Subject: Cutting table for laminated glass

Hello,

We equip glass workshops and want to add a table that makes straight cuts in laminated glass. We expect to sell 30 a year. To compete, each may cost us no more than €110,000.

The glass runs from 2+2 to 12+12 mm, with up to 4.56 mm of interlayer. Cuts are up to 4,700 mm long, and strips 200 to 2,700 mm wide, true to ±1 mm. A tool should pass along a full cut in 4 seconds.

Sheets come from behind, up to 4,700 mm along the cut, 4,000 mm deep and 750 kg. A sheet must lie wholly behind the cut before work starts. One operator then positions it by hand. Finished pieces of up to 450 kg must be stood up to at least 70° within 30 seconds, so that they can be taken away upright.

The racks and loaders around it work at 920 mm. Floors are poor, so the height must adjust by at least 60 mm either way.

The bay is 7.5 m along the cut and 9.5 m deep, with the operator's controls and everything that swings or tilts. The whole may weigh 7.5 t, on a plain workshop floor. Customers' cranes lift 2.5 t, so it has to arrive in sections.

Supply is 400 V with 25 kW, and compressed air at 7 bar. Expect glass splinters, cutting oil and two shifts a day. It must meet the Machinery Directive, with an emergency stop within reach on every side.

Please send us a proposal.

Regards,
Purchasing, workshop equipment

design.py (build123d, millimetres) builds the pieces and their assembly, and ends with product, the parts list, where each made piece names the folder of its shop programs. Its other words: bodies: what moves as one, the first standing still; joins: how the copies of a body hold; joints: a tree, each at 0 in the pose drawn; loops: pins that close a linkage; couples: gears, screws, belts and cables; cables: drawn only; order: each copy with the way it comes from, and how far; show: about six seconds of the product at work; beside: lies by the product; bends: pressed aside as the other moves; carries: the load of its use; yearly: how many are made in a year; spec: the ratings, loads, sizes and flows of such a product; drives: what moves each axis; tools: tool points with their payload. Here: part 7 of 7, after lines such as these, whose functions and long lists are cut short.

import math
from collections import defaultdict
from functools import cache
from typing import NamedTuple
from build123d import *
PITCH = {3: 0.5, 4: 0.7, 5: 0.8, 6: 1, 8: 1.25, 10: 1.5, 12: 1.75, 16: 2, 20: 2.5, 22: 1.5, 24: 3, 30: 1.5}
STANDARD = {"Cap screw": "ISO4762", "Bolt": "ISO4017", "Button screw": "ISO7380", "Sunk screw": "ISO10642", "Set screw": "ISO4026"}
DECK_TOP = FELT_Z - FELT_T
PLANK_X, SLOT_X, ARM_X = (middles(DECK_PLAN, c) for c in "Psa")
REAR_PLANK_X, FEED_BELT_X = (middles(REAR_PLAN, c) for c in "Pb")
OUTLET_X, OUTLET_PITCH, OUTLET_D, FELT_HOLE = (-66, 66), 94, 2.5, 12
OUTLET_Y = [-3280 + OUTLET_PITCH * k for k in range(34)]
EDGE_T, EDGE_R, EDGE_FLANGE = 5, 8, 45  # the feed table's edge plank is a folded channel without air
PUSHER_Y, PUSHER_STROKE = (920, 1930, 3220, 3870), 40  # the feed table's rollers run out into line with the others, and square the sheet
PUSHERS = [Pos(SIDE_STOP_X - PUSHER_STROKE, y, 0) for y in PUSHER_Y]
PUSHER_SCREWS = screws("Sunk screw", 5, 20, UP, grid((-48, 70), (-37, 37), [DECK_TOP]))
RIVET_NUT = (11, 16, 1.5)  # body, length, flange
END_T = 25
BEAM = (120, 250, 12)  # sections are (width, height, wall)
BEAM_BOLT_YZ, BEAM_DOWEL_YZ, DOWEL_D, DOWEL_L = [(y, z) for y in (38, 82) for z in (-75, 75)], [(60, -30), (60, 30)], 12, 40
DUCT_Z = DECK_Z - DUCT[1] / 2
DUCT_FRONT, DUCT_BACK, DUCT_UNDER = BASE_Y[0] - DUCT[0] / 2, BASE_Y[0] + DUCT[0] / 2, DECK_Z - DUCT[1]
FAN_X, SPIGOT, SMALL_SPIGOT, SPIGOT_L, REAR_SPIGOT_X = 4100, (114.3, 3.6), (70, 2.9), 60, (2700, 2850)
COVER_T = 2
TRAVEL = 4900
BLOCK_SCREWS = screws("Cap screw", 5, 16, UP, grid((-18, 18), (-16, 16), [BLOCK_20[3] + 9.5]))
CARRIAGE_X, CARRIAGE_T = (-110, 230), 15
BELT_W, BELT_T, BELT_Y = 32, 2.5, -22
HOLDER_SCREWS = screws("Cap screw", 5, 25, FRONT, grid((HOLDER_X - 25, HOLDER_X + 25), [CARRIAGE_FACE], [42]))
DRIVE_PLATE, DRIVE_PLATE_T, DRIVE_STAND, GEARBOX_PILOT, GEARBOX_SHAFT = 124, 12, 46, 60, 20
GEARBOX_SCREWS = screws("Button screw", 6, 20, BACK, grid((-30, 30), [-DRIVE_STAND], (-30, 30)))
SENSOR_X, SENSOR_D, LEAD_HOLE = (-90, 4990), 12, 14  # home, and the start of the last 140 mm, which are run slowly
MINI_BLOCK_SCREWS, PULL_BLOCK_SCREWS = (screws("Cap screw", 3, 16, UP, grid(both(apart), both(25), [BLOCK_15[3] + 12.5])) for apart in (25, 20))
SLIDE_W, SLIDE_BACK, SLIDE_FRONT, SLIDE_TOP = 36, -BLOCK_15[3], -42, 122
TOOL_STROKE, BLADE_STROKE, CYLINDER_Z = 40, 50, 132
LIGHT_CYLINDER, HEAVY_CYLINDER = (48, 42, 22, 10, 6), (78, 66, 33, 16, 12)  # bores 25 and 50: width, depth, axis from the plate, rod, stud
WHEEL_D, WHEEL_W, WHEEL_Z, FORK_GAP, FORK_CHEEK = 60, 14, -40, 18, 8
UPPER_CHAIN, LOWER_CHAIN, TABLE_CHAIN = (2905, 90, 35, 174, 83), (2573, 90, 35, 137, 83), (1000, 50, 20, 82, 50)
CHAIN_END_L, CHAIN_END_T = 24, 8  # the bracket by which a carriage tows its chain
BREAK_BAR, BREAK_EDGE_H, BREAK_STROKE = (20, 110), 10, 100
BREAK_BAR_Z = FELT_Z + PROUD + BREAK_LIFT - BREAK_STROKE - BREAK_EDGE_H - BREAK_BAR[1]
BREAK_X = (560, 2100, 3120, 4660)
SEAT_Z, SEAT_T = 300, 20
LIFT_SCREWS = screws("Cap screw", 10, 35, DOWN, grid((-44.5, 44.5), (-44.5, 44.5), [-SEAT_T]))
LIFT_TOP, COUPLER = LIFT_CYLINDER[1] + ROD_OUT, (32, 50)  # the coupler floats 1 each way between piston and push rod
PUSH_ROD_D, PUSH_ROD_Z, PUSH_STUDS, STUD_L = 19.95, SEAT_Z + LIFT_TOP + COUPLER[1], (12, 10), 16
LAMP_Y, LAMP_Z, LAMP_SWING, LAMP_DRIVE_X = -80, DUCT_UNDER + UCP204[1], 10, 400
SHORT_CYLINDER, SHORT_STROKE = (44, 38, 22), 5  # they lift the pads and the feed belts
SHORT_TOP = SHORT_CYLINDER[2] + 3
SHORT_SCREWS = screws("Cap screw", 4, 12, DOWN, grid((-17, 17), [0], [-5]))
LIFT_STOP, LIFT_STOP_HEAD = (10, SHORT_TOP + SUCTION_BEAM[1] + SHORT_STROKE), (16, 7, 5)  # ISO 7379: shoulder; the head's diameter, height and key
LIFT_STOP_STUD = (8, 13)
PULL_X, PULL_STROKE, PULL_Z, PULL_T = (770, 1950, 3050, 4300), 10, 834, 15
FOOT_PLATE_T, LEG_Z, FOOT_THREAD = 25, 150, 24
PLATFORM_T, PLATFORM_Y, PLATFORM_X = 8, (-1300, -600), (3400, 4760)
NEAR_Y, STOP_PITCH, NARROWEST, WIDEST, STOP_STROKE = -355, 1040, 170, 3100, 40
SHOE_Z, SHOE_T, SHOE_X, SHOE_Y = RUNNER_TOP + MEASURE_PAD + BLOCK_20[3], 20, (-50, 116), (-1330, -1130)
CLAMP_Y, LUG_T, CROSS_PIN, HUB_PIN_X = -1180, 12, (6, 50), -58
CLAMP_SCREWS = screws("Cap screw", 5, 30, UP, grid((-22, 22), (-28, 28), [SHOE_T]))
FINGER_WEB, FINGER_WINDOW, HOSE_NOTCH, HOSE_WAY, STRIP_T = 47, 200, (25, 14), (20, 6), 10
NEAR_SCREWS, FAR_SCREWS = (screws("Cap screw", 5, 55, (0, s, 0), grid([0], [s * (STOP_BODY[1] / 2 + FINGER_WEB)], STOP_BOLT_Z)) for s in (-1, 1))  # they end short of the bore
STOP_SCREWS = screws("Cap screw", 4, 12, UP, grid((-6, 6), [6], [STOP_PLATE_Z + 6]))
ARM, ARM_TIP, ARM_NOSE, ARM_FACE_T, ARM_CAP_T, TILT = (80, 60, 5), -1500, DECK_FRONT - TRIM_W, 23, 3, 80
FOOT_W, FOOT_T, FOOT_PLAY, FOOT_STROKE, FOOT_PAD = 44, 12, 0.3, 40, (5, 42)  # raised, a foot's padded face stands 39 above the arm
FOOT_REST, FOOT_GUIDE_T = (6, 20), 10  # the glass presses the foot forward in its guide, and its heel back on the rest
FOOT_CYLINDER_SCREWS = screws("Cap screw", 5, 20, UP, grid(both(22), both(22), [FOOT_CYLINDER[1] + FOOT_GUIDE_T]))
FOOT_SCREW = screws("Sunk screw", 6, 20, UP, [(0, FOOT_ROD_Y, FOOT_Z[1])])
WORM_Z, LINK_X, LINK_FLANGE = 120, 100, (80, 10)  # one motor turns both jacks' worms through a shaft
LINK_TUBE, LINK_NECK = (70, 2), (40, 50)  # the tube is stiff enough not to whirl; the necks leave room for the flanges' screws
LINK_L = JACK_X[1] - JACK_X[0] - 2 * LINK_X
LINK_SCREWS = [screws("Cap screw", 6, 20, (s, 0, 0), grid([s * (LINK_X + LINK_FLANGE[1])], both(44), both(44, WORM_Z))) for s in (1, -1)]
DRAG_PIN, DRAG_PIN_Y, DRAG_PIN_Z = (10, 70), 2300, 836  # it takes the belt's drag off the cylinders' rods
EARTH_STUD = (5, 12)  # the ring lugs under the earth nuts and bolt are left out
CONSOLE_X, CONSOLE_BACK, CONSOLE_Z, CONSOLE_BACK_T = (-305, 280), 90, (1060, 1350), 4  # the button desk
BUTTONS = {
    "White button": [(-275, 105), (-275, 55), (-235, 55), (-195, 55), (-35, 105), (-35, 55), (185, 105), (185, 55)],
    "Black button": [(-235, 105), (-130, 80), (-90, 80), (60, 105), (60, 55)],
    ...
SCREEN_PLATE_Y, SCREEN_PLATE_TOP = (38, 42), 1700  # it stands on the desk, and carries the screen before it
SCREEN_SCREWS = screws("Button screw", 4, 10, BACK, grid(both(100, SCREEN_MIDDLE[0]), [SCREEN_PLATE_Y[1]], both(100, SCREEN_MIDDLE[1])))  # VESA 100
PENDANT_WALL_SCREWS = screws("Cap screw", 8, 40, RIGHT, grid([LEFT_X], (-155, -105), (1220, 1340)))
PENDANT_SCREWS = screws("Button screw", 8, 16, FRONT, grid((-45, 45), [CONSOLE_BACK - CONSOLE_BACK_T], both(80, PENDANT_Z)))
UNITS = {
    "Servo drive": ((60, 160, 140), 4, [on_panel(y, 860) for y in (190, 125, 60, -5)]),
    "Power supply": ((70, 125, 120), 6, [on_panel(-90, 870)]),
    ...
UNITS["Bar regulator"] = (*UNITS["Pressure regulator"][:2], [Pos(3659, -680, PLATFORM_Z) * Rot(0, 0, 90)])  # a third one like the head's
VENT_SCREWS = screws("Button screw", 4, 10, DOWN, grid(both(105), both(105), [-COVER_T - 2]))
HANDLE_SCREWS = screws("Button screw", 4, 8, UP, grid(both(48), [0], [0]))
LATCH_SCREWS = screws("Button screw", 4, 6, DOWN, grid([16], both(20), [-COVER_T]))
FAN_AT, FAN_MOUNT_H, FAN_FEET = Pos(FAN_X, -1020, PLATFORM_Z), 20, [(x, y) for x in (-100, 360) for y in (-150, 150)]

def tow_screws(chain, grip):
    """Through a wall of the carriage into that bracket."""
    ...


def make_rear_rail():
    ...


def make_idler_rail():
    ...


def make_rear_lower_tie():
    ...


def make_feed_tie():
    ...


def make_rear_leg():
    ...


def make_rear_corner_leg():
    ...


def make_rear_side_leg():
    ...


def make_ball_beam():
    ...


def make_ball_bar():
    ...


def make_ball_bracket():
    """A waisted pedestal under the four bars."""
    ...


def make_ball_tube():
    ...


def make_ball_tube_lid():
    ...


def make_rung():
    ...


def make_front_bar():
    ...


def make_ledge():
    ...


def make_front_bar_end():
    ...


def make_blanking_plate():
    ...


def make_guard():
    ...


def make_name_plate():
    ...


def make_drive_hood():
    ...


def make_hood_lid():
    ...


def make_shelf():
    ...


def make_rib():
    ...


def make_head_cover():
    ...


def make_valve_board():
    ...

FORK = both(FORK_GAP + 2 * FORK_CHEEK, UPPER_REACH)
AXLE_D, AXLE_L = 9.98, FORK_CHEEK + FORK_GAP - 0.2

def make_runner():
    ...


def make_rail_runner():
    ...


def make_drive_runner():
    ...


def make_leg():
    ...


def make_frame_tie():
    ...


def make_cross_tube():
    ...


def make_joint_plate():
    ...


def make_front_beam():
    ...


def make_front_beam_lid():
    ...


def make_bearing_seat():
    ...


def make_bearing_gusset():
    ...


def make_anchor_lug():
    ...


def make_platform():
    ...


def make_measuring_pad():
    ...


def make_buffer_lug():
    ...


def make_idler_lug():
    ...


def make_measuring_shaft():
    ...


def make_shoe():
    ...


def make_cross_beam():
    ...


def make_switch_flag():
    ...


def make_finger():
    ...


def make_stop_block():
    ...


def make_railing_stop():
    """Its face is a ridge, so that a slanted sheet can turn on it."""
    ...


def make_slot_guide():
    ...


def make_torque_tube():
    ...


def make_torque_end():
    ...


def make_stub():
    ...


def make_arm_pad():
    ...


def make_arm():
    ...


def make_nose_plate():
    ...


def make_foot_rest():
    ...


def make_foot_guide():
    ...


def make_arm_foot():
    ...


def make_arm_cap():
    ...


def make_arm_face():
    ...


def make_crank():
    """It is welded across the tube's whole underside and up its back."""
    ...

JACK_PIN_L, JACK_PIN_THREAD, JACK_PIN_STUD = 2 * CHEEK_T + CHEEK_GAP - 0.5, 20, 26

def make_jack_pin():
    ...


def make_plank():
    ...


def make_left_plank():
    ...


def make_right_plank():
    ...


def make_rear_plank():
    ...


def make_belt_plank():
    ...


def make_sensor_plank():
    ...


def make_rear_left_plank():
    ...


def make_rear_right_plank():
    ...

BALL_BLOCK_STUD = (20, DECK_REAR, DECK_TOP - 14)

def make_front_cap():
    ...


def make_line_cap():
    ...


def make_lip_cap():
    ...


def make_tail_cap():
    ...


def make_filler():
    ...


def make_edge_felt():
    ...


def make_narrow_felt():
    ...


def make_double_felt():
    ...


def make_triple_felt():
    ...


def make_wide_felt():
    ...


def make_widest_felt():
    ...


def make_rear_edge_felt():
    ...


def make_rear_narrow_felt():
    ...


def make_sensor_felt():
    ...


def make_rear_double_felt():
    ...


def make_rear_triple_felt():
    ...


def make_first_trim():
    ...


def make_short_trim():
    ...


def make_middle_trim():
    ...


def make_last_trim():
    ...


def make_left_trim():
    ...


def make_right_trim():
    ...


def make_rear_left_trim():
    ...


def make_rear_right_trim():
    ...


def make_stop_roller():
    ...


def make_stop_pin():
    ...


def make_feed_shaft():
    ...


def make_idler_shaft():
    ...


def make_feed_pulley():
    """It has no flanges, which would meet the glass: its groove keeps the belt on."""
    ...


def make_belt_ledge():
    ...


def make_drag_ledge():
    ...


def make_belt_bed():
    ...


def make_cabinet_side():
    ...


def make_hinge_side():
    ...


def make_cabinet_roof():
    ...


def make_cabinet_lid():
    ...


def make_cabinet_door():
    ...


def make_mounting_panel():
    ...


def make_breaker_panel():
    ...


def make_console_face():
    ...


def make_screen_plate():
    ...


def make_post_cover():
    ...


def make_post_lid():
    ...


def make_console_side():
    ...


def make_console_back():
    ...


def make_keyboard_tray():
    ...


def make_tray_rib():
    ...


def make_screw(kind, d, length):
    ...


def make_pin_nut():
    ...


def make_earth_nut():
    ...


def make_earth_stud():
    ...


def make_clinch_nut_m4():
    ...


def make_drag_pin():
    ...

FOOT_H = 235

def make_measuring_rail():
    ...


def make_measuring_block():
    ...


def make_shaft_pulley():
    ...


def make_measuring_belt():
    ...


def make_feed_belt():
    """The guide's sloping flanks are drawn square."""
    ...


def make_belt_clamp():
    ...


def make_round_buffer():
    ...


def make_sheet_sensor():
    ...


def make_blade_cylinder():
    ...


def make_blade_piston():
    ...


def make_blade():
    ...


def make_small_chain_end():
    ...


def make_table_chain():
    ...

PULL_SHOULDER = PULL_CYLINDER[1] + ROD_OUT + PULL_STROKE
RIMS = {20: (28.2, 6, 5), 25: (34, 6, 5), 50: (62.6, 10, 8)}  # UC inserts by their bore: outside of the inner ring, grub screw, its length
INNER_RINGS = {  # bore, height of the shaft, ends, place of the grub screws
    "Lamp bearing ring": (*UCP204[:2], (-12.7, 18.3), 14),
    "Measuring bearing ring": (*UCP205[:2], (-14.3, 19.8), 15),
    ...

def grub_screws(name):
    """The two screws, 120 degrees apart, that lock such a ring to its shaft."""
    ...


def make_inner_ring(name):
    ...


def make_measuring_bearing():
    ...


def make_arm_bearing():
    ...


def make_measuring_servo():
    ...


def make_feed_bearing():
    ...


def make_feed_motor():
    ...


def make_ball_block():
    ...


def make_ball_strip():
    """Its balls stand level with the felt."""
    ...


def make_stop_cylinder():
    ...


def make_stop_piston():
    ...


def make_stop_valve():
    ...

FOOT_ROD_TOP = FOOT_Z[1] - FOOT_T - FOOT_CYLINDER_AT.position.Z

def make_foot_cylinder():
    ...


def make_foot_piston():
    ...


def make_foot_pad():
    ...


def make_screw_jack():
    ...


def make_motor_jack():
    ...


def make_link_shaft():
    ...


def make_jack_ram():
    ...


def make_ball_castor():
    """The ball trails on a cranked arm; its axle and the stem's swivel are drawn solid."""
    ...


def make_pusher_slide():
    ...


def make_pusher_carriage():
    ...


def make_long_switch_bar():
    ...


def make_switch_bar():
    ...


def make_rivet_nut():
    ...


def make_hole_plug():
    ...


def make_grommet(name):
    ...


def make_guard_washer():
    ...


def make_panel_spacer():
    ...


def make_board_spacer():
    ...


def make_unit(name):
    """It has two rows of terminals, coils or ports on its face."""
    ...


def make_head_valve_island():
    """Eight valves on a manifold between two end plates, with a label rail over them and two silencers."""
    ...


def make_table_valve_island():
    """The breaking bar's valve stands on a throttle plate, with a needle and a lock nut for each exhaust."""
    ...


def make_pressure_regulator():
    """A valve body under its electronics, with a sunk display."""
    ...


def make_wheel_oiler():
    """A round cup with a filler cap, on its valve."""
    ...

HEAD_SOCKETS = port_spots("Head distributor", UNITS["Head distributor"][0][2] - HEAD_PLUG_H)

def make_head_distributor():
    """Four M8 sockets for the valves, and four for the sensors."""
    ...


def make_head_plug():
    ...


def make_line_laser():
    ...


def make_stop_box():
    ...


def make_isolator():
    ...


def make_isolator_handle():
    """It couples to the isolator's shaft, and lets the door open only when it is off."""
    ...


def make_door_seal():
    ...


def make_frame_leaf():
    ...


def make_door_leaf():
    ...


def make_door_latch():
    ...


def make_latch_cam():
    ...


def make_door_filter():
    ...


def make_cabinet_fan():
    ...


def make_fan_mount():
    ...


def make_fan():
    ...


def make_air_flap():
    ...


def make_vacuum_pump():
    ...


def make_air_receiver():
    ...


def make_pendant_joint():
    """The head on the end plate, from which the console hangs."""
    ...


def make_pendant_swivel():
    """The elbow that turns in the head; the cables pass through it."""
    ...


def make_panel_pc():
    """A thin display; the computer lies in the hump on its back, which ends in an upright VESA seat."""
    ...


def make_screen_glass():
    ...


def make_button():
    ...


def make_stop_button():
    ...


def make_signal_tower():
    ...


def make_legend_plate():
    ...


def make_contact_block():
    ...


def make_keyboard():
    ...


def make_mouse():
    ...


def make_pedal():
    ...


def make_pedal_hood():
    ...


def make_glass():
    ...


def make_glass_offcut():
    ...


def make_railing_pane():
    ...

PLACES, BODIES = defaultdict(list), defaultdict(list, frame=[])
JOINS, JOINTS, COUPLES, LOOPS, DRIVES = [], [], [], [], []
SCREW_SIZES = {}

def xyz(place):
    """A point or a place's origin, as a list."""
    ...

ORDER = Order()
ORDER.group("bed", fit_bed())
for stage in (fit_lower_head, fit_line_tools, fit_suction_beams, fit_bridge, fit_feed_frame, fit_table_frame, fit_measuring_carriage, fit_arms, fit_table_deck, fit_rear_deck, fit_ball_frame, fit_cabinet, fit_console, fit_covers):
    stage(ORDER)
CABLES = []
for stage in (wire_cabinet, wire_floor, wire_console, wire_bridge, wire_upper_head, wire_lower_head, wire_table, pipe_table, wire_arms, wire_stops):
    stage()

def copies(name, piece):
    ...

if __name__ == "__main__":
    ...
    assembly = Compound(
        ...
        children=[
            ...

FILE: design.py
            *copies("Blade cylinder", make_blade_cylinder()),  # Blade cylinder
            *copies("Blade piston", make_blade_piston()),  # Blade piston
            *copies("Blade", make_blade()),  # Blade
            *copies("Edge sensor", make_unit("Edge sensor")),  # Edge sensor
            *copies("Shelf", make_shelf()),  # Shelf
            *copies("Rib", make_rib()),  # Rib
            *copies("Head valve island", make_head_valve_island()),  # Head valve island
            *copies("Pressure regulator", make_pressure_regulator()),  # Pressure regulator
            *copies("Wheel oiler", make_wheel_oiler()),  # Wheel oiler
            *copies("Head distributor", make_head_distributor()),  # Head distributor
            *copies("Head plug", make_head_plug()),  # Head plug
            *copies("Board spacer", make_board_spacer()),  # Board spacer
            *copies("Valve board", make_valve_board()),  # Valve board
            *copies("Cap screw M3x20", make_screw("Cap screw", 3, 20)),  # Cap screw M3x20
            *copies("Head cover", make_head_cover()),  # Head cover
            *copies("Front bar", make_front_bar()),  # Front bar
            *copies("Ledge", make_ledge()),  # Ledge
            *copies("Front bar end", make_front_bar_end()),  # Front bar end
            *copies("Line laser", make_line_laser()),  # Line laser
            *copies("Bridge junction", make_unit("Bridge junction")),  # Bridge junction
            *copies("Blanking plate", make_blanking_plate()),  # Blanking plate
            *copies("Hole plug", make_hole_plug()),  # Hole plug
            *copies("Radio receiver", make_unit("Radio receiver")),  # Radio receiver
            *copies("Rear rail", make_rear_rail()),  # Rear rail
            *copies("Rear corner leg", make_rear_corner_leg()),  # Rear corner leg
            *copies("Rear leg", make_rear_leg()),  # Rear leg
            *copies("Rear side leg", make_rear_side_leg()),  # Rear side leg
            *copies("Idler rail", make_idler_rail()),  # Idler rail
            *copies("Feed tie", make_feed_tie()),  # Feed tie
            *copies("Rear lower tie", make_rear_lower_tie()),  # Rear lower tie
            *copies("Joint plate", make_joint_plate()),  # Joint plate
            *copies("Bolt M10x25", make_screw("Bolt", 10, 25)),  # Bolt M10x25
            *copies("Air service unit", make_unit("Air service unit")),  # Air service unit
            *copies("Front beam", make_front_beam()),  # Front beam
            *copies("Front beam lid", make_front_beam_lid()),  # Front beam lid
            *copies("Bearing gusset", make_bearing_gusset()),  # Bearing gusset
            *copies("Bearing seat", make_bearing_seat()),  # Bearing seat
            *copies("Rail runner", make_rail_runner()),  # Rail runner
            *copies("Drive runner", make_drive_runner()),  # Drive runner
            *copies("Runner", make_runner()),  # Runner
            *copies("Leg", make_leg()),  # Leg
            *copies("Frame tie", make_frame_tie()),  # Frame tie
            *copies("Cross tube", make_cross_tube()),  # Cross tube
            *copies("Anchor lug", make_anchor_lug()),  # Anchor lug
            *copies("Platform", make_platform()),  # Platform
            *copies("Measuring pad", make_measuring_pad()),  # Measuring pad
            *copies("Buffer lug", make_buffer_lug()),  # Buffer lug
            *copies("Idler lug", make_idler_lug()),  # Idler lug
            *copies("Fan mount", make_fan_mount()),  # Fan mount
            *copies("Fan", make_fan()),  # Fan
            *copies("Bolt M8x16", make_screw("Bolt", 8, 16)),  # Bolt M8x16
            *copies("Air flap", make_air_flap()),  # Air flap
            *copies("Vacuum pump", make_vacuum_pump()),  # Vacuum pump
            *copies("Air receiver", make_air_receiver()),  # Air receiver
            *copies("Table valve island", make_table_valve_island()),  # Table valve island
            *copies("Dump valve", make_unit("Dump valve")),  # Dump valve
            *copies("Pressure switch", make_unit("Pressure switch")),  # Pressure switch
            *copies("Stop box", make_stop_box()),  # Stop box
            *copies("Stop button", make_stop_button()),  # Stop button
            *copies("Measuring rail", make_measuring_rail()),  # Measuring rail
            *copies("Measuring block", make_measuring_block()),  # Measuring block
            *copies("Round buffer", make_round_buffer()),  # Round buffer
            *copies("Table chain", make_table_chain()),  # Table chain
            *copies("Measuring shaft", make_measuring_shaft()),  # Measuring shaft
            *copies("Measuring servo", make_measuring_servo()),  # Measuring servo
            *copies("Measuring servo hub", make_inner_ring("Measuring servo hub")),  # Measuring servo hub
            *copies("Shaft pulley", make_shaft_pulley()),  # Shaft pulley
            *copies("Measuring bearing", make_measuring_bearing()),  # Measuring bearing
            *copies("Measuring bearing ring", make_inner_ring("Measuring bearing ring")),  # Measuring bearing ring
            *copies("Measuring belt", make_measuring_belt()),  # Measuring belt
            *copies("Belt clamp", make_belt_clamp()),  # Belt clamp
            *copies("Shoe", make_shoe()),  # Shoe
            *copies("Cap screw M5x30", make_screw("Cap screw", 5, 30)),  # Cap screw M5x30
            *copies("Small chain end", make_small_chain_end()),  # Small chain end
            *copies("Cross beam", make_cross_beam()),  # Cross beam
            *copies("Cap screw M8x25", make_screw("Cap screw", 8, 25)),  # Cap screw M8x25
            *copies("Stop junction", make_unit("Stop junction")),  # Stop junction
            *copies("Switch flag", make_switch_flag()),  # Switch flag
            *copies("Finger", make_finger()),  # Finger
            *copies("Ball strip", make_ball_strip()),  # Ball strip
            *copies("Button screw M4x16", make_screw("Button screw", 4, 16)),  # Button screw M4x16
            *copies("Stop cylinder", make_stop_cylinder()),  # Stop cylinder
            *copies("Stop piston", make_stop_piston()),  # Stop piston
            *copies("Stop block", make_stop_block()),  # Stop block
            *copies("Cap screw M4x12", make_screw("Cap screw", 4, 12)),  # Cap screw M4x12
            *copies("Railing stop", make_railing_stop()),  # Railing stop
            *copies("Stop valve", make_stop_valve()),  # Stop valve
            *copies("Slot guide", make_slot_guide()),  # Slot guide
            *copies("Cap screw M5x55", make_screw("Cap screw", 5, 55)),  # Cap screw M5x55
            *copies("Tie screw M5x90", make_screw("Tie screw", 5, 90)),  # Tie screw M5x90
            *copies("Torque tube", make_torque_tube()),  # Torque tube
            *copies("Torque end", make_torque_end()),  # Torque end
            *copies("Stub", make_stub()),  # Stub
            *copies("Arm bearing", make_arm_bearing()),  # Arm bearing
            *copies("Arm bearing ring", make_inner_ring("Arm bearing ring")),  # Arm bearing ring
            *copies("Set screw M10x8", make_screw("Set screw", 10, 8)),  # Set screw M10x8
            *copies("Crank", make_crank()),  # Crank
            *copies("Arm pad", make_arm_pad()),  # Arm pad
            *copies("Arm", make_arm()),  # Arm
            *copies("Nose plate", make_nose_plate()),  # Nose plate
            *copies("Foot rest", make_foot_rest()),  # Foot rest
            *copies("Foot guide", make_foot_guide()),  # Foot guide
            *copies("Arm cap", make_arm_cap()),  # Arm cap
            *copies("Arm face", make_arm_face()),  # Arm face
            *copies("Sunk screw M5x30", make_screw("Sunk screw", 5, 30)),  # Sunk screw M5x30
            *copies("Foot cylinder", make_foot_cylinder()),  # Foot cylinder
            *copies("Foot piston", make_foot_piston()),  # Foot piston
            *copies("Foot pad", make_foot_pad()),  # Foot pad
            *copies("Arm foot", make_arm_foot()),  # Arm foot
            *copies("Sunk screw M6x20", make_screw("Sunk screw", 6, 20)),  # Sunk screw M6x20
            *copies("Screw jack", make_screw_jack()),  # Screw jack
            *copies("Jack ram", make_jack_ram()),  # Jack ram
            *copies("Jack pin", make_jack_pin()),  # Jack pin
            *copies("Pin nut", make_pin_nut()),  # Pin nut
            *copies("Motor jack", make_motor_jack()),  # Motor jack
            *copies("Motor jack ram", make_jack_ram()),  # Motor jack ram
            *copies("Link shaft", make_link_shaft()),  # Link shaft
            *copies("Left plank", make_left_plank()),  # Left plank
            *copies("Front cap", make_front_cap()),  # Front cap
            *copies("Line cap", make_line_cap()),  # Line cap
            *copies("Ball block", make_ball_block()),  # Ball block
            *copies("Plank", make_plank()),  # Plank
            *copies("Right plank", make_right_plank()),  # Right plank
            *copies("Cap screw M6x12", make_screw("Cap screw", 6, 12)),  # Cap screw M6x12
            *copies("Filler", make_filler()),  # Filler
            *copies("Edge felt", make_edge_felt()),  # Edge felt
            *copies("Narrow felt", make_narrow_felt()),  # Narrow felt
            *copies("Double felt", make_double_felt()),  # Double felt
            *copies("Triple felt", make_triple_felt()),  # Triple felt
            *copies("Wide felt", make_wide_felt()),  # Wide felt
            *copies("Widest felt", make_widest_felt()),  # Widest felt
            *copies("First trim", make_first_trim()),  # First trim
            *copies("Short trim", make_short_trim()),  # Short trim
            *copies("Middle trim", make_middle_trim()),  # Middle trim
            *copies("Last trim", make_last_trim()),  # Last trim
            *copies("Left trim", make_left_trim()),  # Left trim
            *copies("Right trim", make_right_trim()),  # Right trim
            *copies("Sunk screw M4x30", make_screw("Sunk screw", 4, 30)),  # Sunk screw M4x30
            *copies("Long switch bar", make_long_switch_bar()),  # Long switch bar
            *copies("Switch bar", make_switch_bar()),  # Switch bar
            *copies("Wood screw M5x28", make_screw("Wood screw", 5, 28)),  # Wood screw M5x28
            *copies("Feed shaft", make_feed_shaft()),  # Feed shaft
            *copies("Feed pulley", make_feed_pulley()),  # Feed pulley
            *copies("Feed bearing", make_feed_bearing()),  # Feed bearing
            *copies("Feed bearing ring", make_inner_ring("Feed bearing ring")),  # Feed bearing ring
            *copies("Set screw M8x20", make_screw("Set screw", 8, 20)),  # Set screw M8x20
            *copies("Feed motor", make_feed_motor()),  # Feed motor
            *copies("Feed motor hub", make_inner_ring("Feed motor hub")),  # Feed motor hub
            *copies("Idler shaft", make_idler_shaft()),  # Idler shaft
            *copies("Rear left plank", make_rear_left_plank()),  # Rear left plank
            *copies("Lip cap", make_lip_cap()),  # Lip cap
            *copies("Tail cap", make_tail_cap()),  # Tail cap
            *copies("Pusher slide", make_pusher_slide()),  # Pusher slide
            *copies("Pusher carriage", make_pusher_carriage()),  # Pusher carriage
            *copies("Stop roller", make_stop_roller()),  # Stop roller

            *copies("Stop pin", make_stop_pin()),  # Stop pin
            *copies("Belt bed", make_belt_bed()),  # Belt bed
            *copies("Drag pin", make_drag_pin()),  # Drag pin
            *copies("Belt ledge", make_belt_ledge()),  # Belt ledge
            *copies("Drag ledge", make_drag_ledge()),  # Drag ledge
            *copies("Sensor plank", make_sensor_plank()),  # Sensor plank
            *copies("Plank grommet", make_grommet("Plank grommet")),  # Plank grommet
            *copies("Sheet sensor", make_sheet_sensor()),  # Sheet sensor
            *copies("Belt plank", make_belt_plank()),  # Belt plank
            *copies("Rear plank", make_rear_plank()),  # Rear plank
            *copies("Rear right plank", make_rear_right_plank()),  # Rear right plank
            *copies("Feed belt", make_feed_belt()),  # Feed belt
            *copies("Rear edge felt", make_rear_edge_felt()),  # Rear edge felt
            *copies("Sensor felt", make_sensor_felt()),  # Sensor felt
            *copies("Rear narrow felt", make_rear_narrow_felt()),  # Rear narrow felt
            *copies("Rear double felt", make_rear_double_felt()),  # Rear double felt
            *copies("Rear triple felt", make_rear_triple_felt()),  # Rear triple felt
            *copies("Rear left trim", make_rear_left_trim()),  # Rear left trim
            *copies("Rear right trim", make_rear_right_trim()),  # Rear right trim
            *copies("Rivet nut", make_rivet_nut()),  # Rivet nut
            *copies("Ball tube", make_ball_tube()),  # Ball tube
            *copies("Ball tube lid", make_ball_tube_lid()),  # Ball tube lid
            *copies("Ball bar", make_ball_bar()),  # Ball bar
            *copies("Rung", make_rung()),  # Rung
            *copies("Ball bracket", make_ball_bracket()),  # Ball bracket
            *copies("Ball beam", make_ball_beam()),  # Ball beam
            *copies("Ball castor", make_ball_castor()),  # Ball castor
            *copies("Cabinet lid", make_cabinet_lid()),  # Cabinet lid
            *copies("Cabinet side", make_cabinet_side()),  # Cabinet side
            *copies("Hinge side", make_hinge_side()),  # Hinge side
            *copies("Cabinet roof", make_cabinet_roof()),  # Cabinet roof
            *copies("Floor grommet", make_grommet("Floor grommet")),  # Floor grommet
            *copies("Earth stud", make_earth_stud()),  # Earth stud
            *copies("Earth nut", make_earth_nut()),  # Earth nut
            *copies("Port grommet", make_grommet("Port grommet")),  # Port grommet
            *copies("Panel spacer", make_panel_spacer()),  # Panel spacer
            *copies("Mounting panel", make_mounting_panel()),  # Mounting panel
            *copies("Servo drive", make_unit("Servo drive")),  # Servo drive
            *copies("Power supply", make_unit("Power supply")),  # Power supply
            *copies("Motion controller", make_unit("Motion controller")),  # Motion controller
            *copies("Fieldbus terminals", make_unit("Fieldbus terminals")),  # Fieldbus terminals
            *copies("Contactor", make_unit("Contactor")),  # Contactor
            *copies("Safety relay", make_unit("Safety relay")),  # Safety relay
            *copies("Lamp relay", make_unit("Lamp relay")),  # Lamp relay
            *copies("Terminal row", make_unit("Terminal row")),  # Terminal row
            *copies("Breaker panel", make_breaker_panel()),  # Breaker panel
            *copies("Isolator", make_isolator()),  # Isolator
            *copies("Breaker row", make_unit("Breaker row")),  # Breaker row
            *copies("Lamp breakers", make_unit("Lamp breakers")),  # Lamp breakers
            *copies("Cabinet door", make_cabinet_door()),  # Cabinet door
            *copies("Clinch nut M4", make_clinch_nut_m4()),  # Clinch nut M4
            *copies("Door seal", make_door_seal()),  # Door seal
            *copies("Cabinet fan", make_cabinet_fan()),  # Cabinet fan
            *copies("Door filter", make_door_filter()),  # Door filter
            *copies("Isolator handle", make_isolator_handle()),  # Isolator handle
            *copies("Button screw M4x8", make_screw("Button screw", 4, 8)),  # Button screw M4x8
            *copies("Frame leaf", make_frame_leaf()),  # Frame leaf
            *copies("Door leaf", make_door_leaf()),  # Door leaf
            *copies("Button screw M5x8", make_screw("Button screw", 5, 8)),  # Button screw M5x8
            *copies("Door latch", make_door_latch()),  # Door latch
            *copies("Latch cam", make_latch_cam()),  # Latch cam
            *copies("Button screw M4x6", make_screw("Button screw", 4, 6)),  # Button screw M4x6
            *copies("Pendant grommet", make_grommet("Pendant grommet")),  # Pendant grommet
            *copies("Pendant joint", make_pendant_joint()),  # Pendant joint
            *copies("Pendant swivel", make_pendant_swivel()),  # Pendant swivel
            *copies("Console back", make_console_back()),  # Console back
            *copies("Console face", make_console_face()),  # Console face
            *copies("Console side", make_console_side()),  # Console side
            *copies("Screen plate", make_screen_plate()),  # Screen plate
            *copies("Panel PC", make_panel_pc()),  # Panel PC
            *copies("Screen glass", make_screen_glass()),  # Screen glass
            *copies("White button", make_button()),  # White button
            *copies("Black button", make_button()),  # Black button
            *copies("Green button", make_button()),  # Green button
            *copies("Red button", make_button()),  # Red button
            *copies("Blue button", make_button()),  # Blue button
            *copies("Contact block", make_contact_block()),  # Contact block
            *copies("Legend plate", make_legend_plate()),  # Legend plate
            *copies("Post cover", make_post_cover()),  # Post cover
            *copies("Post lid", make_post_lid()),  # Post lid
            *copies("Signal tower", make_signal_tower()),  # Signal tower
            *copies("Keyboard tray", make_keyboard_tray()),  # Keyboard tray
            *copies("Tray rib", make_tray_rib()),  # Tray rib
            *copies("Keyboard", make_keyboard()),  # Keyboard
            *copies("Mouse", make_mouse()),  # Mouse
            *copies("Drive hood", make_drive_hood()),  # Drive hood
            *copies("Hood lid", make_hood_lid()),  # Hood lid
            *copies("Guard washer", make_guard_washer()),  # Guard washer
            *copies("Guard", make_guard()),  # Guard
            *copies("Star knob M5x14", make_screw("Star knob", 5, 14)),  # Star knob M5x14
            *copies("Name plate", make_name_plate()),  # Name plate
            *copies("Pedal hood", make_pedal_hood()),  # Pedal hood
            *copies("Pedal", make_pedal()),  # Pedal
            *copies("Glass", make_glass()),  # Glass
            *copies("Glass offcut", make_glass_offcut()),  # Glass offcut
            *copies("Railing pane", make_railing_pane()),  # Railing pane
        ]
    )


# ================================================================ product
YELLOW, BLACK, GREY, WHITE = "#f2a900 paint", "#17181a paint", "#9a9da1 paint", "#e8e8e4 paint"
STEEL, SHEET, ALLOY, PROFILE = "mild steel S235", "steel DC01", "aluminium 6061-T6", "aluminium 6063-T6"
# Plates and covers too large for the tumbler have their cut edges dressed by hand before coating; the 0.3 break is not drawn
MADE = {
    (STEEL, YELLOW): """Front base beam, Rear base beam, Base flange, Foot plate, Cylinder seat, Front post, Rear post, Lower beam,
        Upper beam, Beam flange, Rail pad, Air duct, Duct lid, Fan spigot, Hose spigot, Guide plate, Suction bracket, Pull seat,
        Pull upright, Rear duct, Rear rail, Rear lid, Rear lower tie, Rear leg, Ball bar, Ball bracket, Ball tube,
        Rung, Left end plate, Right end plate, Drive tongue, Rear bar, Rear bar end, Front bar, Ledge, Front bar end, Trough,
        Tie plate, Runner, Rail runner, Drive runner, Leg, Frame tie, Cross tube, Joint plate, Front beam, Front beam lid,
        Bearing seat, Anchor lug, Platform, Measuring pad, Idler lug, Torque tube, Torque end, Stub, Arm pad, Arm, Arm cap,
        Crank, Stop pin, Cable tray, Rear corner leg, Bearing gusset, Nose plate, Foot rest, Foot guide, Idler rail, Feed tie,
        Rear side leg, Ball beam, Ball tube lid, Foot block, Buffer lug""",
    (STEEL, "zinc steel"): "Drive plate, Drive spacer, Tow bracket, Lamp lever, Switch flag, Bush housing",
    (STEEL, BLACK): "Breaking bar, Console back, Screen plate, Tray rib",
    ("steel C45", "steel"): "Push rod",
    ("steel C45", "blackened steel"): "Wheel axle, Jack pin",
    ("hardened shaft steel", "steel"): "Lamp shaft, Measuring shaft, Feed shaft, Idler shaft",
    (SHEET, BLACK): """Drive hood, Hood lid, Park cover, Cabinet side, Hinge side, Cabinet lid, Cabinet door, Console face,
        Console side, Keyboard tray, Cabinet roof, Post cover, Post lid""",
    ("galvanised steel DX51D", "zinc steel"): "Mounting panel, Breaker panel",
    (ALLOY, "aluminium"): """Upper carriage plate, Lower carriage plate, Shelf, Rib, Scoring slide, Lower slide, Breaker slide,
        Blade slide, Pull slider, Shoe, Finger, Feed pulley, Setting plate, Arm foot, Narrow bush cover, Wide bush cover""",
    (PROFILE, "aluminium"): """Plank, Left plank, Right plank, Rear plank, Belt plank, Rear right plank, Sensor plank, Filler, Reflector,
        Fixed suction beam, Pulling beam, Cross beam, Belt bed, Belt ledge, Drag ledge""",
    (PROFILE, "#606265 paint"): "Pad bar",
    (ALLOY, "#606265 paint"): "Suction cap, Suction port",
    ("rubber NBR", "#606265 rubber"): "Suction mat",
    ("aluminium 5052-H32", "aluminium"): "Front cap, Line cap, Lip cap, Tail cap, Rear left plank",
    ("aluminium 5052-H32", GREY): "Head cover",
    ("acetal (POM)", "white plastic"): "Breaking wheel, Breaking edge, Line stop, Slot guide, Thrust pad",
    ("acetal (POM)", "black plastic"): "Stop block, Railing stop, Stop roller, Cam strip",
    ("felt", "#2a2c2f felt"): """Edge felt, Narrow felt, Double felt, Triple felt, Wide felt, Widest felt, Rear edge felt,
        Rear narrow felt, Rear double felt, Rear triple felt, Sensor felt""",
    ("maple", "maple"): "First trim, Short trim, Middle trim, Last trim, Left trim, Right trim, Rear left trim, Rear right trim, Arm face",
    ("PC", "clear"): "Guard",
    ("acrylic", "black plastic"): "Name plate, Blanking plate",
    ("FR4", "black plastic"): "Valve board",
}


def thread(d, start, end, male=False, pitch=None):
    return [{"male": male, "d": d, "pitch": pitch or PITCH[d], "from": xyz(start), "to": xyz(end)}]


def stud(d, top, tip, pitch=None, at=(0, 0)):
    return thread(d, (*at, top), (*at, tip), True, pitch)


def takes(pattern, start, end):
    """The tapped holes for a pattern of screws, between two depths under their heads."""
    return [t for spot in pattern.spots for t in thread(pattern.d, spot * Pos(0, 0, -start), spot * Pos(0, 0, -end))]


def piston_stud(size):
    return stud(size[4], SLIDE_TOP, SLIDE_TOP - 10, at=(0, -size[2]))


# Threads of bought parts, and those with which made pieces screw together
THREADS = {
    "Bridge block": takes(BLOCK_SCREWS, 9.5, 17),
    "Measuring block": takes(BLOCK_SCREWS, 9.5, 17),
    "Mini block": takes(MINI_BLOCK_SCREWS, 12.5, 17),
    "Pull block": takes(PULL_BLOCK_SCREWS, 12.5, 17),
    "Carriage servo": takes(GEARBOX_SCREWS, DRIVE_PLATE_T, 23),
    "Idler stud": thread(12, (0, -BELT_Y, 0), (0, BEAM[2] - BELT_Y, 0), True),
    "Belt holder": takes(HOLDER_SCREWS, CARRIAGE_T, 28),
    "Belt clamp": takes(CLAMP_SCREWS, SHOE_T, 30),
    "Round buffer": stud(6, 0, -10),
    "Limit switch": stud(SENSOR_D, 0, -14, 1),
    "Sheet sensor": stud(SENSOR_D, 0, -40, 1),
    "Tool piston": piston_stud(LIGHT_CYLINDER),
    "Blade piston": piston_stud(LIGHT_CYLINDER),
    "Breaker piston": piston_stud(HEAVY_CYLINDER),
    "Wheel holder": stud(8, 0, 10),
    "Lift cylinder": takes(LIFT_SCREWS, SEAT_T, 39),
    "Lift piston": thread(PUSH_STUDS[0], (0, 0, LIFT_TOP), (0, 0, LIFT_TOP - 20)),
    "Rod coupler": stud(PUSH_STUDS[0], 0, -STUD_L) + thread(PUSH_STUDS[0], (0, 0, COUPLER[1]), (0, 0, COUPLER[1] - 20)),
    "Short cylinder": takes(SHORT_SCREWS, 5, 17),
    "Short piston": stud(8, SHORT_TOP, SHORT_TOP + 10),
    "Lift stop": stud(LIFT_STOP_STUD[0], 0, LIFT_STOP_STUD[1]),
    "Chain end": takes(tow_screws(UPPER_CHAIN, 0), 0, CHAIN_END_T),
    "Small chain end": takes(tow_screws(TABLE_CHAIN, 0), 0, CHAIN_END_T),
    "Pull piston": stud(12, PULL_SHOULDER, PULL_SHOULDER + 12),
    "Hose fitting": stud(12, 0, -8),
    "Ball block": thread(6, BALL_BLOCK_STUD, Vector(BALL_BLOCK_STUD) - Vector(0, 8, 0), True),
    "Stop piston": takes(STOP_SCREWS, 6, 13),
    "Stop cylinder": takes(NEAR_SCREWS, FINGER_WEB, 56) + takes(FAR_SCREWS, FINGER_WEB, 56),
    "Foot cylinder": takes(FOOT_CYLINDER_SCREWS, FOOT_GUIDE_T, 23),
    "Foot piston": thread(FOOT_SCREW.d, (0, 0, FOOT_ROD_TOP), (0, 0, FOOT_ROD_TOP - 12)),
    "Screw jack": takes(LINK_SCREWS[0], LINK_FLANGE[1], 20),
    "Motor jack": takes(LINK_SCREWS[1], LINK_FLANGE[1], 20),
    "Stop box": thread(22, (0, 0, UNITS["Stop box"][0][2]), (0, 0, UNITS["Stop box"][0][2] - 19)),
    "Ball castor": stud(8, 0, -15),
    "Pusher slide": takes(PUSHER_SCREWS, EDGE_T, 23),
    "Pusher carriage": thread(8, (0, 0, DECK_TOP + RIVET_NUT[2]), (0, 0, DECK_TOP + RIVET_NUT[2] - RIVET_NUT[1] - 2)),
    "Isolator handle": takes(HANDLE_SCREWS, COVER_T, 9),
    "Door latch": takes(LATCH_SCREWS, COVER_T, 7.8),
    "Cabinet fan": takes(VENT_SCREWS, 2 + COVER_T, 13),
    "Fan mount": stud(8, 0, -PLATFORM_T) + thread(8, (0, 0, FAN_MOUNT_H), (0, 0, 9)),
    "Pendant joint": takes(PENDANT_WALL_SCREWS, END_T, 42),
    "Pendant swivel": takes(PENDANT_SCREWS, CONSOLE_BACK_T, 18),
    "Panel PC": takes(SCREEN_SCREWS, SCREEN_PLATE_Y[1] - SCREEN_PLATE_Y[0], 12),
    **{name: stud(22, 0, -18) for name in (*BUTTONS, "Stop button", "Signal tower")},
    "Contact block": thread(22, (0, 0, 0), (0, 0, -19)),
    "Head distributor": [t for socket in HEAD_SOCKETS for t in thread(8, socket, Vector(socket) - Vector(0, 0, 10), pitch=1)],
    "Head plug": stud(8, 0, -8, 1),
    **{name: takes(grub_screws(name), RIMS[bore][2] - (RIMS[bore][0] - bore) / 2, RIMS[bore][2]) for name, (bore, *_) in INNER_RINGS.items()},
    "Levelling foot": stud(FOOT_THREAD, 22, FOOT_H),
    "Orifice screw M6x8": stud(6, 0, -8),
    "Tie screw M5x90": stud(5, -68, -90),
    "Star knob M5x14": stud(5, 0, -14),
    "Wood screw M5x28": stud(5, 0, -28, -2.2),
    "Push rod": stud(PUSH_STUDS[0], 0, -STUD_L) + stud(PUSH_STUDS[1], BREAK_BAR_Z - PUSH_ROD_Z, BREAK_BAR_Z - PUSH_ROD_Z + STUD_L),
    "Breaking bar": [t for x in BREAK_X for t in thread(PUSH_STUDS[1], (x, 0, BREAK_BAR_Z), (x, 0, BREAK_BAR_Z + STUD_L + 4))],
    "Wheel axle": stud(8, -AXLE_L, -AXLE_L - FORK_CHEEK),
    "Breaker slide": thread(8, (0, FORK[1] - FORK_CHEEK, WHEEL_Z), (0, FORK[1], WHEEL_Z)),
    "Stop pin": stud(8, 0, -RIVET_NUT[1]),
    "Rivet nut": thread(8, (0, 0, RIVET_NUT[2]), (0, 0, -RIVET_NUT[1])),
    "Jack pin": stud(JACK_PIN_THREAD, -JACK_PIN_L, -JACK_PIN_L - JACK_PIN_STUD),
}

# What is ordered: its pieces, each with material, finish and grams
BOUGHT = {
    "levelling foot M24 x 210, 120 across": [("Levelling foot", "steel", "zinc steel", 1900)],
    "profile rail 20 x 5280 with two runner blocks": [("Bridge rail", "steel", "steel", 11700), ("Bridge block", "steel", "steel", 320)],
    "profile rail 20 x 2120 with two runner blocks": [("Measuring rail", "steel", "steel", 4700), ("Measuring block", "steel", "steel", 320)],
    "miniature profile rail 15 x 130 with one long block": [("Mini rail", "steel", "steel", 135), ("Mini block", "steel", "steel", 92)],
    "miniature profile rail 15 x 130 with two blocks": [("Pull rail", "steel", "steel", 135), ("Pull block", "steel", "steel", 60)],
    "servo motor 400 V 750 W 3000 rpm with absolute encoder and 5:1 planetary gearbox": [("Carriage servo", "aluminium", BLACK, 4900), ("Servo output", "steel", "steel", 250)],
    "servo motor 400 V 750 W 3000 rpm with absolute encoder, brake and 10:1 hollow-shaft gearbox": [("Measuring servo", "aluminium", BLACK, 7500), ("Measuring servo hub", "steel", "steel", 250)],
    "servo motor 400 V 750 W 3000 rpm with encoder and 40:1 hollow-shaft planetary gearbox": [("Feed motor", "aluminium", BLACK, 6500), ("Feed motor hub", "steel", "steel", 120)],
    "timing pulley AT10, 20 teeth, bore 20 with keyway": [("Drive pulley", "aluminium", "aluminium", 240)],
    "timing pulley AT10, 20 teeth, bore 25, cross-drilled": [("Shaft pulley", "aluminium", "aluminium", 230)],
    "idler pulley AT10, 20 teeth, on ball bearings and an M12 stud": [("Idler stud", "steel", "steel", 120), ("Idler pulley", "aluminium", "aluminium", 240)],
    "timing belt 32 AT10 x 11180, steel cords": [("Upper belt", "rubber", "white rubber", 1900)],
    "timing belt 32 AT10 x 10840, steel cords": [("Lower belt", "rubber", "white rubber", 1850)],
    "timing belt 32 AT10 x 4540, steel cords": [("Measuring belt", "rubber", "white rubber", 780)],
    "conveyor belt 36 x 2 x 8930, polyester fabric, with a K6 guide, spliced in place with 1 % stretch": [("Feed belt", "rubber", "white rubber", 1020)],
    "belt tensioner for both ends of a 32 AT10 belt, 20 mm take-up": [("Belt holder", "aluminium", "aluminium", 240)],
    "tensioning clamp plate for both ends of a 32 AT10 belt, 10 mm take-up": [("Belt clamp", "aluminium", "aluminium", 100)],
    "polyurethane end buffer 80 x 40 x 25 on a steel foot": [("End buffer", "plastic", "black plastic", 130)],
    "polyurethane buffer 25 x 20, M6": [("Round buffer", "plastic", "black plastic", 25)],
    "inductive limit switch M12 x 1, 24 V, 4 mm range on all metals": [("Limit switch", "brass", "nickel", 30)],
    "reed switch 24 V with a screw clamp for a cylinder's groove": [("Cylinder switch", "plastic", "black plastic", 1)],
    "block air cylinder 25 x 40 with cross holes and a switch groove": [("Tool cylinder", "aluminium", "aluminium", 350), ("Tool piston", "steel", "steel", 55)],
    "block air cylinder 25 x 50 with cross holes and a switch groove": [("Blade cylinder", "aluminium", "aluminium", 390), ("Blade piston", "steel", "steel", 60)],
    "block air cylinder 50 x 40 with cross holes and a switch groove": [("Breaker cylinder", "aluminium", "aluminium", 850), ("Breaker piston", "steel", "steel", 140)],
    "compact air cylinder ISO 21287 100 x 100 with elastic end stops and two switch grooves": [("Lift cylinder", "aluminium", "aluminium", 3300), ("Lift piston", "steel", "steel", 620)],
    "compact air cylinder ISO 21287 80 x 10": [("Pull cylinder", "aluminium", "aluminium", 1100), ("Pull piston", "steel", "steel", 170)],
    "guided air cylinder 20 x 40": [("Stop cylinder", "aluminium", "aluminium", 210), ("Stop piston", "steel", "steel", 110)],
    "compact air cylinder ISO 21287 20 x 40 with an end lock and a switch groove": [("Foot cylinder", "aluminium", "aluminium", 300), ("Foot piston", "steel", "steel", 70)],
    "short-stroke air cylinder 25 x 5": [("Short cylinder", "aluminium", "aluminium", 80), ("Short piston", "steel", "steel", 35)],
    "compact air cylinder 25 x 40 with a guided slide table": [("Pusher slide", "aluminium", BLACK, 1150), ("Pusher carriage", "aluminium", BLACK, 130)],
    "self-aligning rod coupler M12, 1 mm float, with a lock nut": [("Rod coupler", "steel", "zinc steel", 220)],
    "polyurethane pad 44 x 42 x 5": [("Foot pad", "rubber", "black rubber", 11)],
    "rotary air actuator 20 N m with spring return, end stops, a hollow shaft and a switch groove": [("Lamp actuator", "aluminium", "aluminium", 1200), ("Lamp actuator hub", "steel", "steel", 100)],
    "linear actuator: self-locking screw jack 35 kN x 280, Tr40x7, 14:1, with a coupling flange": [("Screw jack", "steel", GREY, 18000), ("Jack ram", "steel", "steel", 4200)],
    "linear actuator: self-locking screw jack 35 kN x 280, Tr40x7, 14:1, with a coupling flange, a 400 V 3 kW 1420 rpm brake motor and end switches": [("Motor jack", "steel", GREY, 52000), ("Motor jack ram", "steel", "steel", 4200)],
    f"tubular connecting shaft {LINK_TUBE[0]} x {LINK_L} for 1500 rpm, with flexible flanges": [("Link shaft", "steel", "zinc steel", 9800)],
    "solenoid valve block, two 5/2 valves, 24 V 2 W": [("Stop valve", "aluminium", "aluminium", 220)],
    "carbide scoring wheel 5.6 in its swivel holder": [("Wheel holder", "steel", "steel", 38), ("Scoring wheel", "steel", "steel", 0.2)],
    "hardened trimming blade 18 x 0.6": [("Blade", "steel", "steel", 4)],
    "grooved pin ISO 8740 {} x {}".format(*CROSS_PIN): [("Cross pin", "steel", "steel", 11)],
    "shim ring 10 x 14 x 0.5": [("Shim ring", "steel", "steel", 0.3)],
    "cable chain 90 x 35, radius 70": [("Upper chain", "plastic", "black plastic", 4800)],
    "cable chain 90 x 35, radius 50": [("Lower chain", "plastic", "black plastic", 4200)],
    "cable chain 50 x 20, radius 30": [("Table chain", "plastic", "black plastic", 750)],
    "end bracket for a 90 x 35 cable chain, with M5 inserts": [("Chain end", "plastic", "black plastic", 35)],
    "end bracket for a 50 x 20 cable chain, with M5 inserts": [("Small chain end", "plastic", "black plastic", 20)],
    "flanged plain bush 20 x 23 x 16.5": [("Guide bush", "bronze", "bronze", 16)],
    "pillow block UCP204": [("Lamp bearing", "cast iron", GREY, 600), ("Lamp bearing ring", "steel", "steel", 55)],
    "pillow block UCP205": [("Measuring bearing", "cast iron", GREY, 720), ("Measuring bearing ring", "steel", "steel", 90)],
    "pillow block UCP210": [("Arm bearing", "cast iron", GREY, 2400), ("Arm bearing ring", "steel", "steel", 520)],
    "ball bearing block for a 20 shaft, sealed": [("Feed bearing", "aluminium", "aluminium", 420), ("Feed bearing ring", "steel", "steel", 45)],
    "infrared twin-tube lamp 400 V 3000 W, 930 long": [("Lamp", "glass", "#d9b36a plastic", 260)],
    "flanged guide pillar 25 x 64, hardened and ground, bored for M8": [("Guide pillar", "steel", "steel", 260)],
    "self-lubricating bronze bush ISO 4379 25 x 28 x 40": [("Pillar bush", "bronze", "bronze", 44)],
    "shoulder screw ISO 7379 {} x {}, M8".format(*LIFT_STOP): [("Lift stop", "steel", "blackened steel", 53)],
    "push-in fitting M12 for a 12 hose": [("Hose fitting", "brass", "nickel", 30)],
    "block of three plastic transfer balls": [("Ball block", "plastic", "white plastic", 45)],
    "strip of plastic transfer balls 20 x 975": [("Ball strip", "plastic", "#c9cbcd plastic", 240)],
    "swivel ball castor 46 on a cranked M8 stem": [("Ball castor", "plastic", "#3a3c40 plastic", 110)],
    "switch bar 865, 24 V, with its housing": [("Long switch bar", "plastic", "black plastic", 1300)],
    "switch bar 685, 24 V, with its housing": [("Switch bar", "plastic", "black plastic", 1050)],
    "blind rivet nut M8": [("Rivet nut", "steel", "zinc steel", 6)],
    "rubber entry grommet 80 x 25 for sixteen cables": [("Port grommet", "rubber", "black rubber", 40)],
    "rubber entry grommet 70 with strain relief for four cables": [("Floor grommet", "rubber", "black rubber", 30)],
    "rubber entry grommet 18 x 25 with strain relief for two cables": [("Pendant grommet", "rubber", "black rubber", 5)],
    "rubber sleeve grommet 14 x 12": [("Lead grommet", "rubber", "black rubber", 2)],
    "silicone grommet 11 x 3": [("Lamp grommet", "rubber", "white rubber", 0.5)],
    "sealing grommet 11 x 6 for a 4 lead": [("Plank grommet", "rubber", "black rubber", 0.8)],
    "rubber hole plug 21": [("Hole plug", "rubber", "white rubber", 4)],
    "nylon spacer 5.5 x 18 x 3": [("Guard washer", "plastic", "white plastic", 0.8)],
    "spacer 9 x 16 x 25": [("Panel spacer", "aluminium", "aluminium", 9)],
    "nylon spacer 3.4 x 6 x 10": [("Board spacer", "plastic", "white plastic", 0.2)],
    "servo drive 400 V 3 A, 9 A peak, with safe torque off and brake output": [("Servo drive", "plastic", "#3a3c40 plastic", 1500)],
    "power supply 400 V to 24 V 10 A": [("Power supply", "aluminium", "aluminium", 1000)],
    "motion controller 24 V with fieldbus master": [("Motion controller", "plastic", "#c9cbcd plastic", 600)],
    "fieldbus terminals 24 V, 32 inputs and 32 outputs": [("Fieldbus terminals", "plastic", "#c9cbcd plastic", 450)],
    "three circuit breakers and three motor breakers 400 V on their rail": [("Breaker row", "plastic", "white plastic", 2000)],
    "five two-pole circuit breakers 400 V 10 A on their rail": [("Lamp breakers", "plastic", "white plastic", 1200)],
    "contactor 400 V 32 A with a break contact, coil 24 V": [("Contactor", "plastic", "#9a9da1 plastic", 400)],
    "safety relay 24 V, two channels, with instant and delayed contacts": [("Safety relay", "plastic", "yellow plastic", 350)],
    "two-pole solid-state relay 400 V 25 A on a heat sink": [("Lamp relay", "aluminium", "#3a3c40 plastic", 400)],
    "terminals 6 mm2 on their rail, with earth terminals": [("Terminal row", "plastic", "#9a9da1 plastic", 700)],
    "valve island 24 V, eight 5/2 valves": [("Head valve island", "aluminium", WHITE, 1400)],
    "proportional pressure regulator G1/4, 24 V, 0 to 6 bar for 0 to 10 V": [("Pressure regulator", "aluminium", WHITE, 280)],
    "cutting-oil cup with a 24 V valve": [("Wheel oiler", "plastic", "white plastic", 200)],
    "distributor box 24 V, eight M8 sockets": [("Head distributor", "plastic", "black plastic", 160)],
    "moulded plug M8 x 1, three poles": [("Head plug", "plastic", "yellow plastic", 6)],
    "valve block 24 V with bus node, two inputs, two 5/2 valves and a proportional regulator": [("Lower valve block", "aluminium", "aluminium", 260)],
    "valve island 24 V with bus node, inputs and a 0 to 10 V output, eleven air and vacuum valves, one on a throttle plate with its own supply": [("Table valve island", "aluminium", WHITE, 2500)],
    "safety dump valve G1/2, 24 V, two channels": [("Dump valve", "aluminium", "aluminium", 900)],
    "pressure switch 24 V, -1 to 10 bar": [("Pressure switch", "plastic", "black plastic", 45)],
    "optical glass-edge sensor 24 V, 150 mm range": [("Edge sensor", "plastic", "#2f5d9e plastic", 40)],
    "flush capacitive sensor 24 V, M12 x 1 with a 30 face": [("Sheet sensor", "plastic", "black plastic", 12)],
    "junction box 24 V, two ways": [("Bridge junction", "plastic", "black plastic", 70)],
    "enclosure for an emergency stop button, with two break contacts": [("Stop box", "plastic", "yellow plastic", 110)],
    "junction box 24 V with an air manifold, six ways": [("Stop junction", "plastic", "black plastic", 60)],
    "air service unit G1/2 with filter, regulator and 24 V dump valve": [("Air service unit", "aluminium", GREY, 1100)],
    "line laser 24 V, 5 mW, 60 degree fan, in a wall bracket": [("Line laser", "aluminium", BLACK, 110)],
    "radio receiver 24 V": [("Radio receiver", "plastic", "white plastic", 25)],
    "main isolator 400 V 63 A with an extension shaft": [("Isolator", "plastic", "#9a9da1 plastic", 400)],
    "door-coupling handle for an isolator": [("Isolator handle", "plastic", "red plastic", 60)],
    "screw-on cabinet hinge 80, with a stop at 180 degrees": [("Frame leaf", "steel", "zinc steel", 85), ("Door leaf", "steel", "zinc steel", 55)],
    "quarter-turn latch with detents, for a square key": [("Door latch", "steel", "zinc steel", 40), ("Latch cam", "steel", "zinc steel", 20)],
    "foam door seal 12 x 6, as a frame": [("Door seal", "rubber", "black rubber", 60)],
    "louvre 130 with a filter mat": [("Door filter", "plastic", "black plastic", 90)],
    "fan 120, 24 V 4 W": [("Cabinet fan", "plastic", "black plastic", 240)],
    "rubber mount 40 x 20, M8": [("Fan mount", "steel", "black rubber", 70)],
    "centrifugal fan 400 V 3 kW with inlet guard": [("Fan", "steel", GREY, 52000)],
    "quick air flap for a 114 pipe, with clamp collar and air actuator": [("Air flap", "aluminium", "aluminium", 1700)],
    "vane vacuum pump 400 V 550 W, 16 m3/h, with inlet filter and liquid trap": [("Vacuum pump", "cast iron", GREY, 19000)],
    "air receiver 15 l, 11 bar, with non-return valve, safety valve and drain": [("Air receiver", "steel", "#2f5d9e paint", 9000)],
    "wall joint for a control pendant, with a friction brake and stops": [("Pendant joint", "aluminium", WHITE, 3400), ("Pendant swivel", "aluminium", WHITE, 2400)],
    "slim panel PC 21 inch, 24 V 60 W, VESA 100": [("Panel PC", "aluminium", BLACK, 4600), ("Screen glass", "glass", "#4d5c6b plastic", 620)],
    **{f"push button 22 mm, {name.split()[0].lower()}": [(name, "plastic", f"{name.split()[0].lower()} plastic", 16)] for name in BUTTONS},
    "emergency stop button 22 mm": [("Stop button", "plastic", "red plastic", 35)],
    "signal tower 50, 24 V 3 W": [("Signal tower", "plastic", "#d8d4c8 plastic", 190)],
    "legend plate for an emergency stop": [("Legend plate", "plastic", "yellow plastic", 9)],
    "contact block 24 V 2 A on its M22 ring nut": [("Contact block", "plastic", "black plastic", 22)],
    "USB keyboard": [("Keyboard", "plastic", "black plastic", 650)],
    "USB mouse": [("Mouse", "plastic", "black plastic", 95)],
    "foot switch 24 V": [("Pedal", "aluminium", GREY, 650)],
    "hood for a foot switch": [("Pedal hood", "aluminium", "aluminium", 900)],
    "laminated glass 4+4, 810 x 1205": [("Glass", "glass", "clear", 21000)],
    "laminated glass 4+4, 840 x 600": [("Glass offcut", "glass", "clear", 8700)],
    "laminated glass 4+4, 750 x 1325": [("Railing pane", "glass", "clear", 21400)],
    "orifice screw M6 x 8, bore 0.35, with thread seal": [("Orifice screw M6x8", "brass", "nickel", 1.4)],
    "socket-head tie screw M5 x 90": [("Tie screw M5x90", "steel", "blackened steel", 15)],
    "star knob 40, M5 x 14": [("Star knob M5x14", "plastic", "black plastic", 16)],
    "pan-head wood screw 5 x 28": [("Wood screw M5x28", "steel", "zinc steel", 5)],
}

pieces = {}
for (material, finish), names in MADE.items():
    for name in map(str.strip, names.split(",")):
        pieces[name] = {"folder": name.lower().replace(" ", "_"), "material": material, "finish": finish}
for name, (kind, d, length) in SCREW_SIZES.items():
    if kind in STANDARD:
        pieces[name] = {"bought": f"{STANDARD[kind]} M{d}x{length}"}
for name, standard in (("Foot nut", f"ISO4032 M{FOOT_THREAD}"), ("Pin nut", f"ISO7040 M{JACK_PIN_THREAD}"), ("Dowel", f"ISO2338 {DOWEL_D}x{DOWEL_L}"), ("Drag pin", "ISO2338 {}x{}".format(*DRAG_PIN)), ("Clinch nut M4", "CLINCH M4"), ("Clinch nut M5", "CLINCH M5"), ("Washer", "ISO7089 M8"), ("Wide washer", "ISO7093 M5"), ("Earth stud", "STUD M{}x{}".format(*EARTH_STUD)), ("Earth nut", f"ISO4032 M{EARTH_STUD[0]}"), ("Bearing outer ring", "BEARING 6000"), ("Bearing inner ring", "BEARING 6000")):
    pieces[name] = {"bought": standard}
for article, parts in BOUGHT.items():
    for name, material, finish, grams in parts:
        pieces[name] = {"bought": article, "material": material, "finish": finish, "grams": grams}
for name, threads in THREADS.items():
    pieces[name]["threads"] = threads
for name in ("Upper belt", "Lower belt", "Measuring belt", "Feed belt"):
    pieces[name]["flexible"] = True
for name in ("Glass", "Glass offcut", "Railing pane"):
    pieces[name]["prop"] = True

FAR_STOPS = [f"far stop {k + 1}" for k in range(len(SLOT_X))]
ARM_FEET = [f"arm foot {k + 1}" for k in range(len(ARM_X))]
BELT_BEDS = [f"belt lift {k + 1}" for k in range(len(FEED_BELT_X))]
SIDE_ROLLERS = [f"side stop {k + 1}" for k in range(len(PUSHERS))]
PADS, WHEELS, CARRIAGES = ("front pads", "rear pads"), ("upper score", "lower score"), ("upper carriage", "lower carriage")
CUT = (80, 4780)

product = {
    "name": "Laminated glass cutting table",
    "yearly": 30,
    "pieces": pieces,
    "bodies": {**BODIES, "frame": []},
    "joins": JOINS,  # screws in moving and shaking parts are set with thread locker, which is not listed
    "joints": sorted(JOINTS, key=lambda axis: axis["name"] not in BELT_BEDS),
    "couples": COUPLES,
    "loops": LOOPS,
    "bends": [[f"Feed belt-{k + 1}", f"Belt bed-{k + 1}"] for k in range(len(FEED_BELT_X))],
    "drives": DRIVES,
    "tools": [{"on": "Arm face-2", "at": [ARM_X[1], -2400, DECK_TOP], "payload_kg": 450}],
    "cables": CABLES,
    "order": ORDER,
    "carries": [{"on": [f"{name} felt-1" for name in ("Edge", "Narrow", "Double", "Triple", "Wide", "Widest")], "newtons": 7500}],
    "beside": ["Pedal hood-1", "Pedal-1", "Pedal-2"],
    "show": [
        {"move": dict.fromkeys(BELT_BEDS, SHORT_STROKE), "seconds": 0.1},
        {"move": {"measuring carriage": -900, "feed shaft": 360}, "seconds": 0.7},
        {"move": {**dict.fromkeys(FAR_STOPS, STOP_STROKE), **dict.fromkeys(BELT_BEDS, 0)}, "seconds": 0.2},
        {"move": {"measuring carriage": 0, **dict.fromkeys(SIDE_ROLLERS, PUSHER_STROKE)}, "seconds": 0.7},
        {"move": {**dict.fromkeys(PADS, SHORT_STROKE), **dict.fromkeys(CARRIAGES, CUT[0])}, "seconds": 0.2},
        {"move": dict.fromkeys(WHEELS, TOOL_STROKE), "seconds": 0.2},
        {"move": dict.fromkeys(CARRIAGES, CUT[1]), "seconds": 1.2},
        {"move": {**dict.fromkeys(WHEELS, 0), "breaker": TOOL_STROKE}, "seconds": 0.2},
        {"move": dict.fromkeys(CARRIAGES, 0), "seconds": 1.2},
        {"move": {"breaker": 0, "breaking bar": BREAK_STROKE}, "seconds": 0.3},
        {"move": {"breaking bar": 0}, "seconds": 0.3},
        {"move": {"lamp": LAMP_SWING, "pulling beam": PULL_STROKE}, "seconds": 0.4},
        {"move": {"lamp": 0}, "seconds": 0.2},
        {"move": {"blade": BLADE_STROKE}, "seconds": 0.2},
        {"move": {"upper carriage": TRAVEL, **dict.fromkeys(FAR_STOPS, 0)}, "seconds": 1.1},
        {"move": {"blade": 0, **dict.fromkeys(PADS, 0), **dict.fromkeys(ARM_FEET, FOOT_STROKE)}, "seconds": 0.3},
        {"move": {"arms": TILT - 5}, "seconds": 1.5},
    ],
    "spec": {
        "size": [6400, None, None],
        "grams": 5_800_000,
        "volts": 400,
        "watts": 25000,
        "flows": [{"of": "air", "bar": 0.03, "in": [FAN_X, DUCT_FRONT - SPIGOT_L / 2, DUCT_Z], "out": [PLANK_X[13] + OUTLET_X[1], OUTLET_Y[30], DECK_TOP - 1], "bore": OUTLET_D}],
    },
}
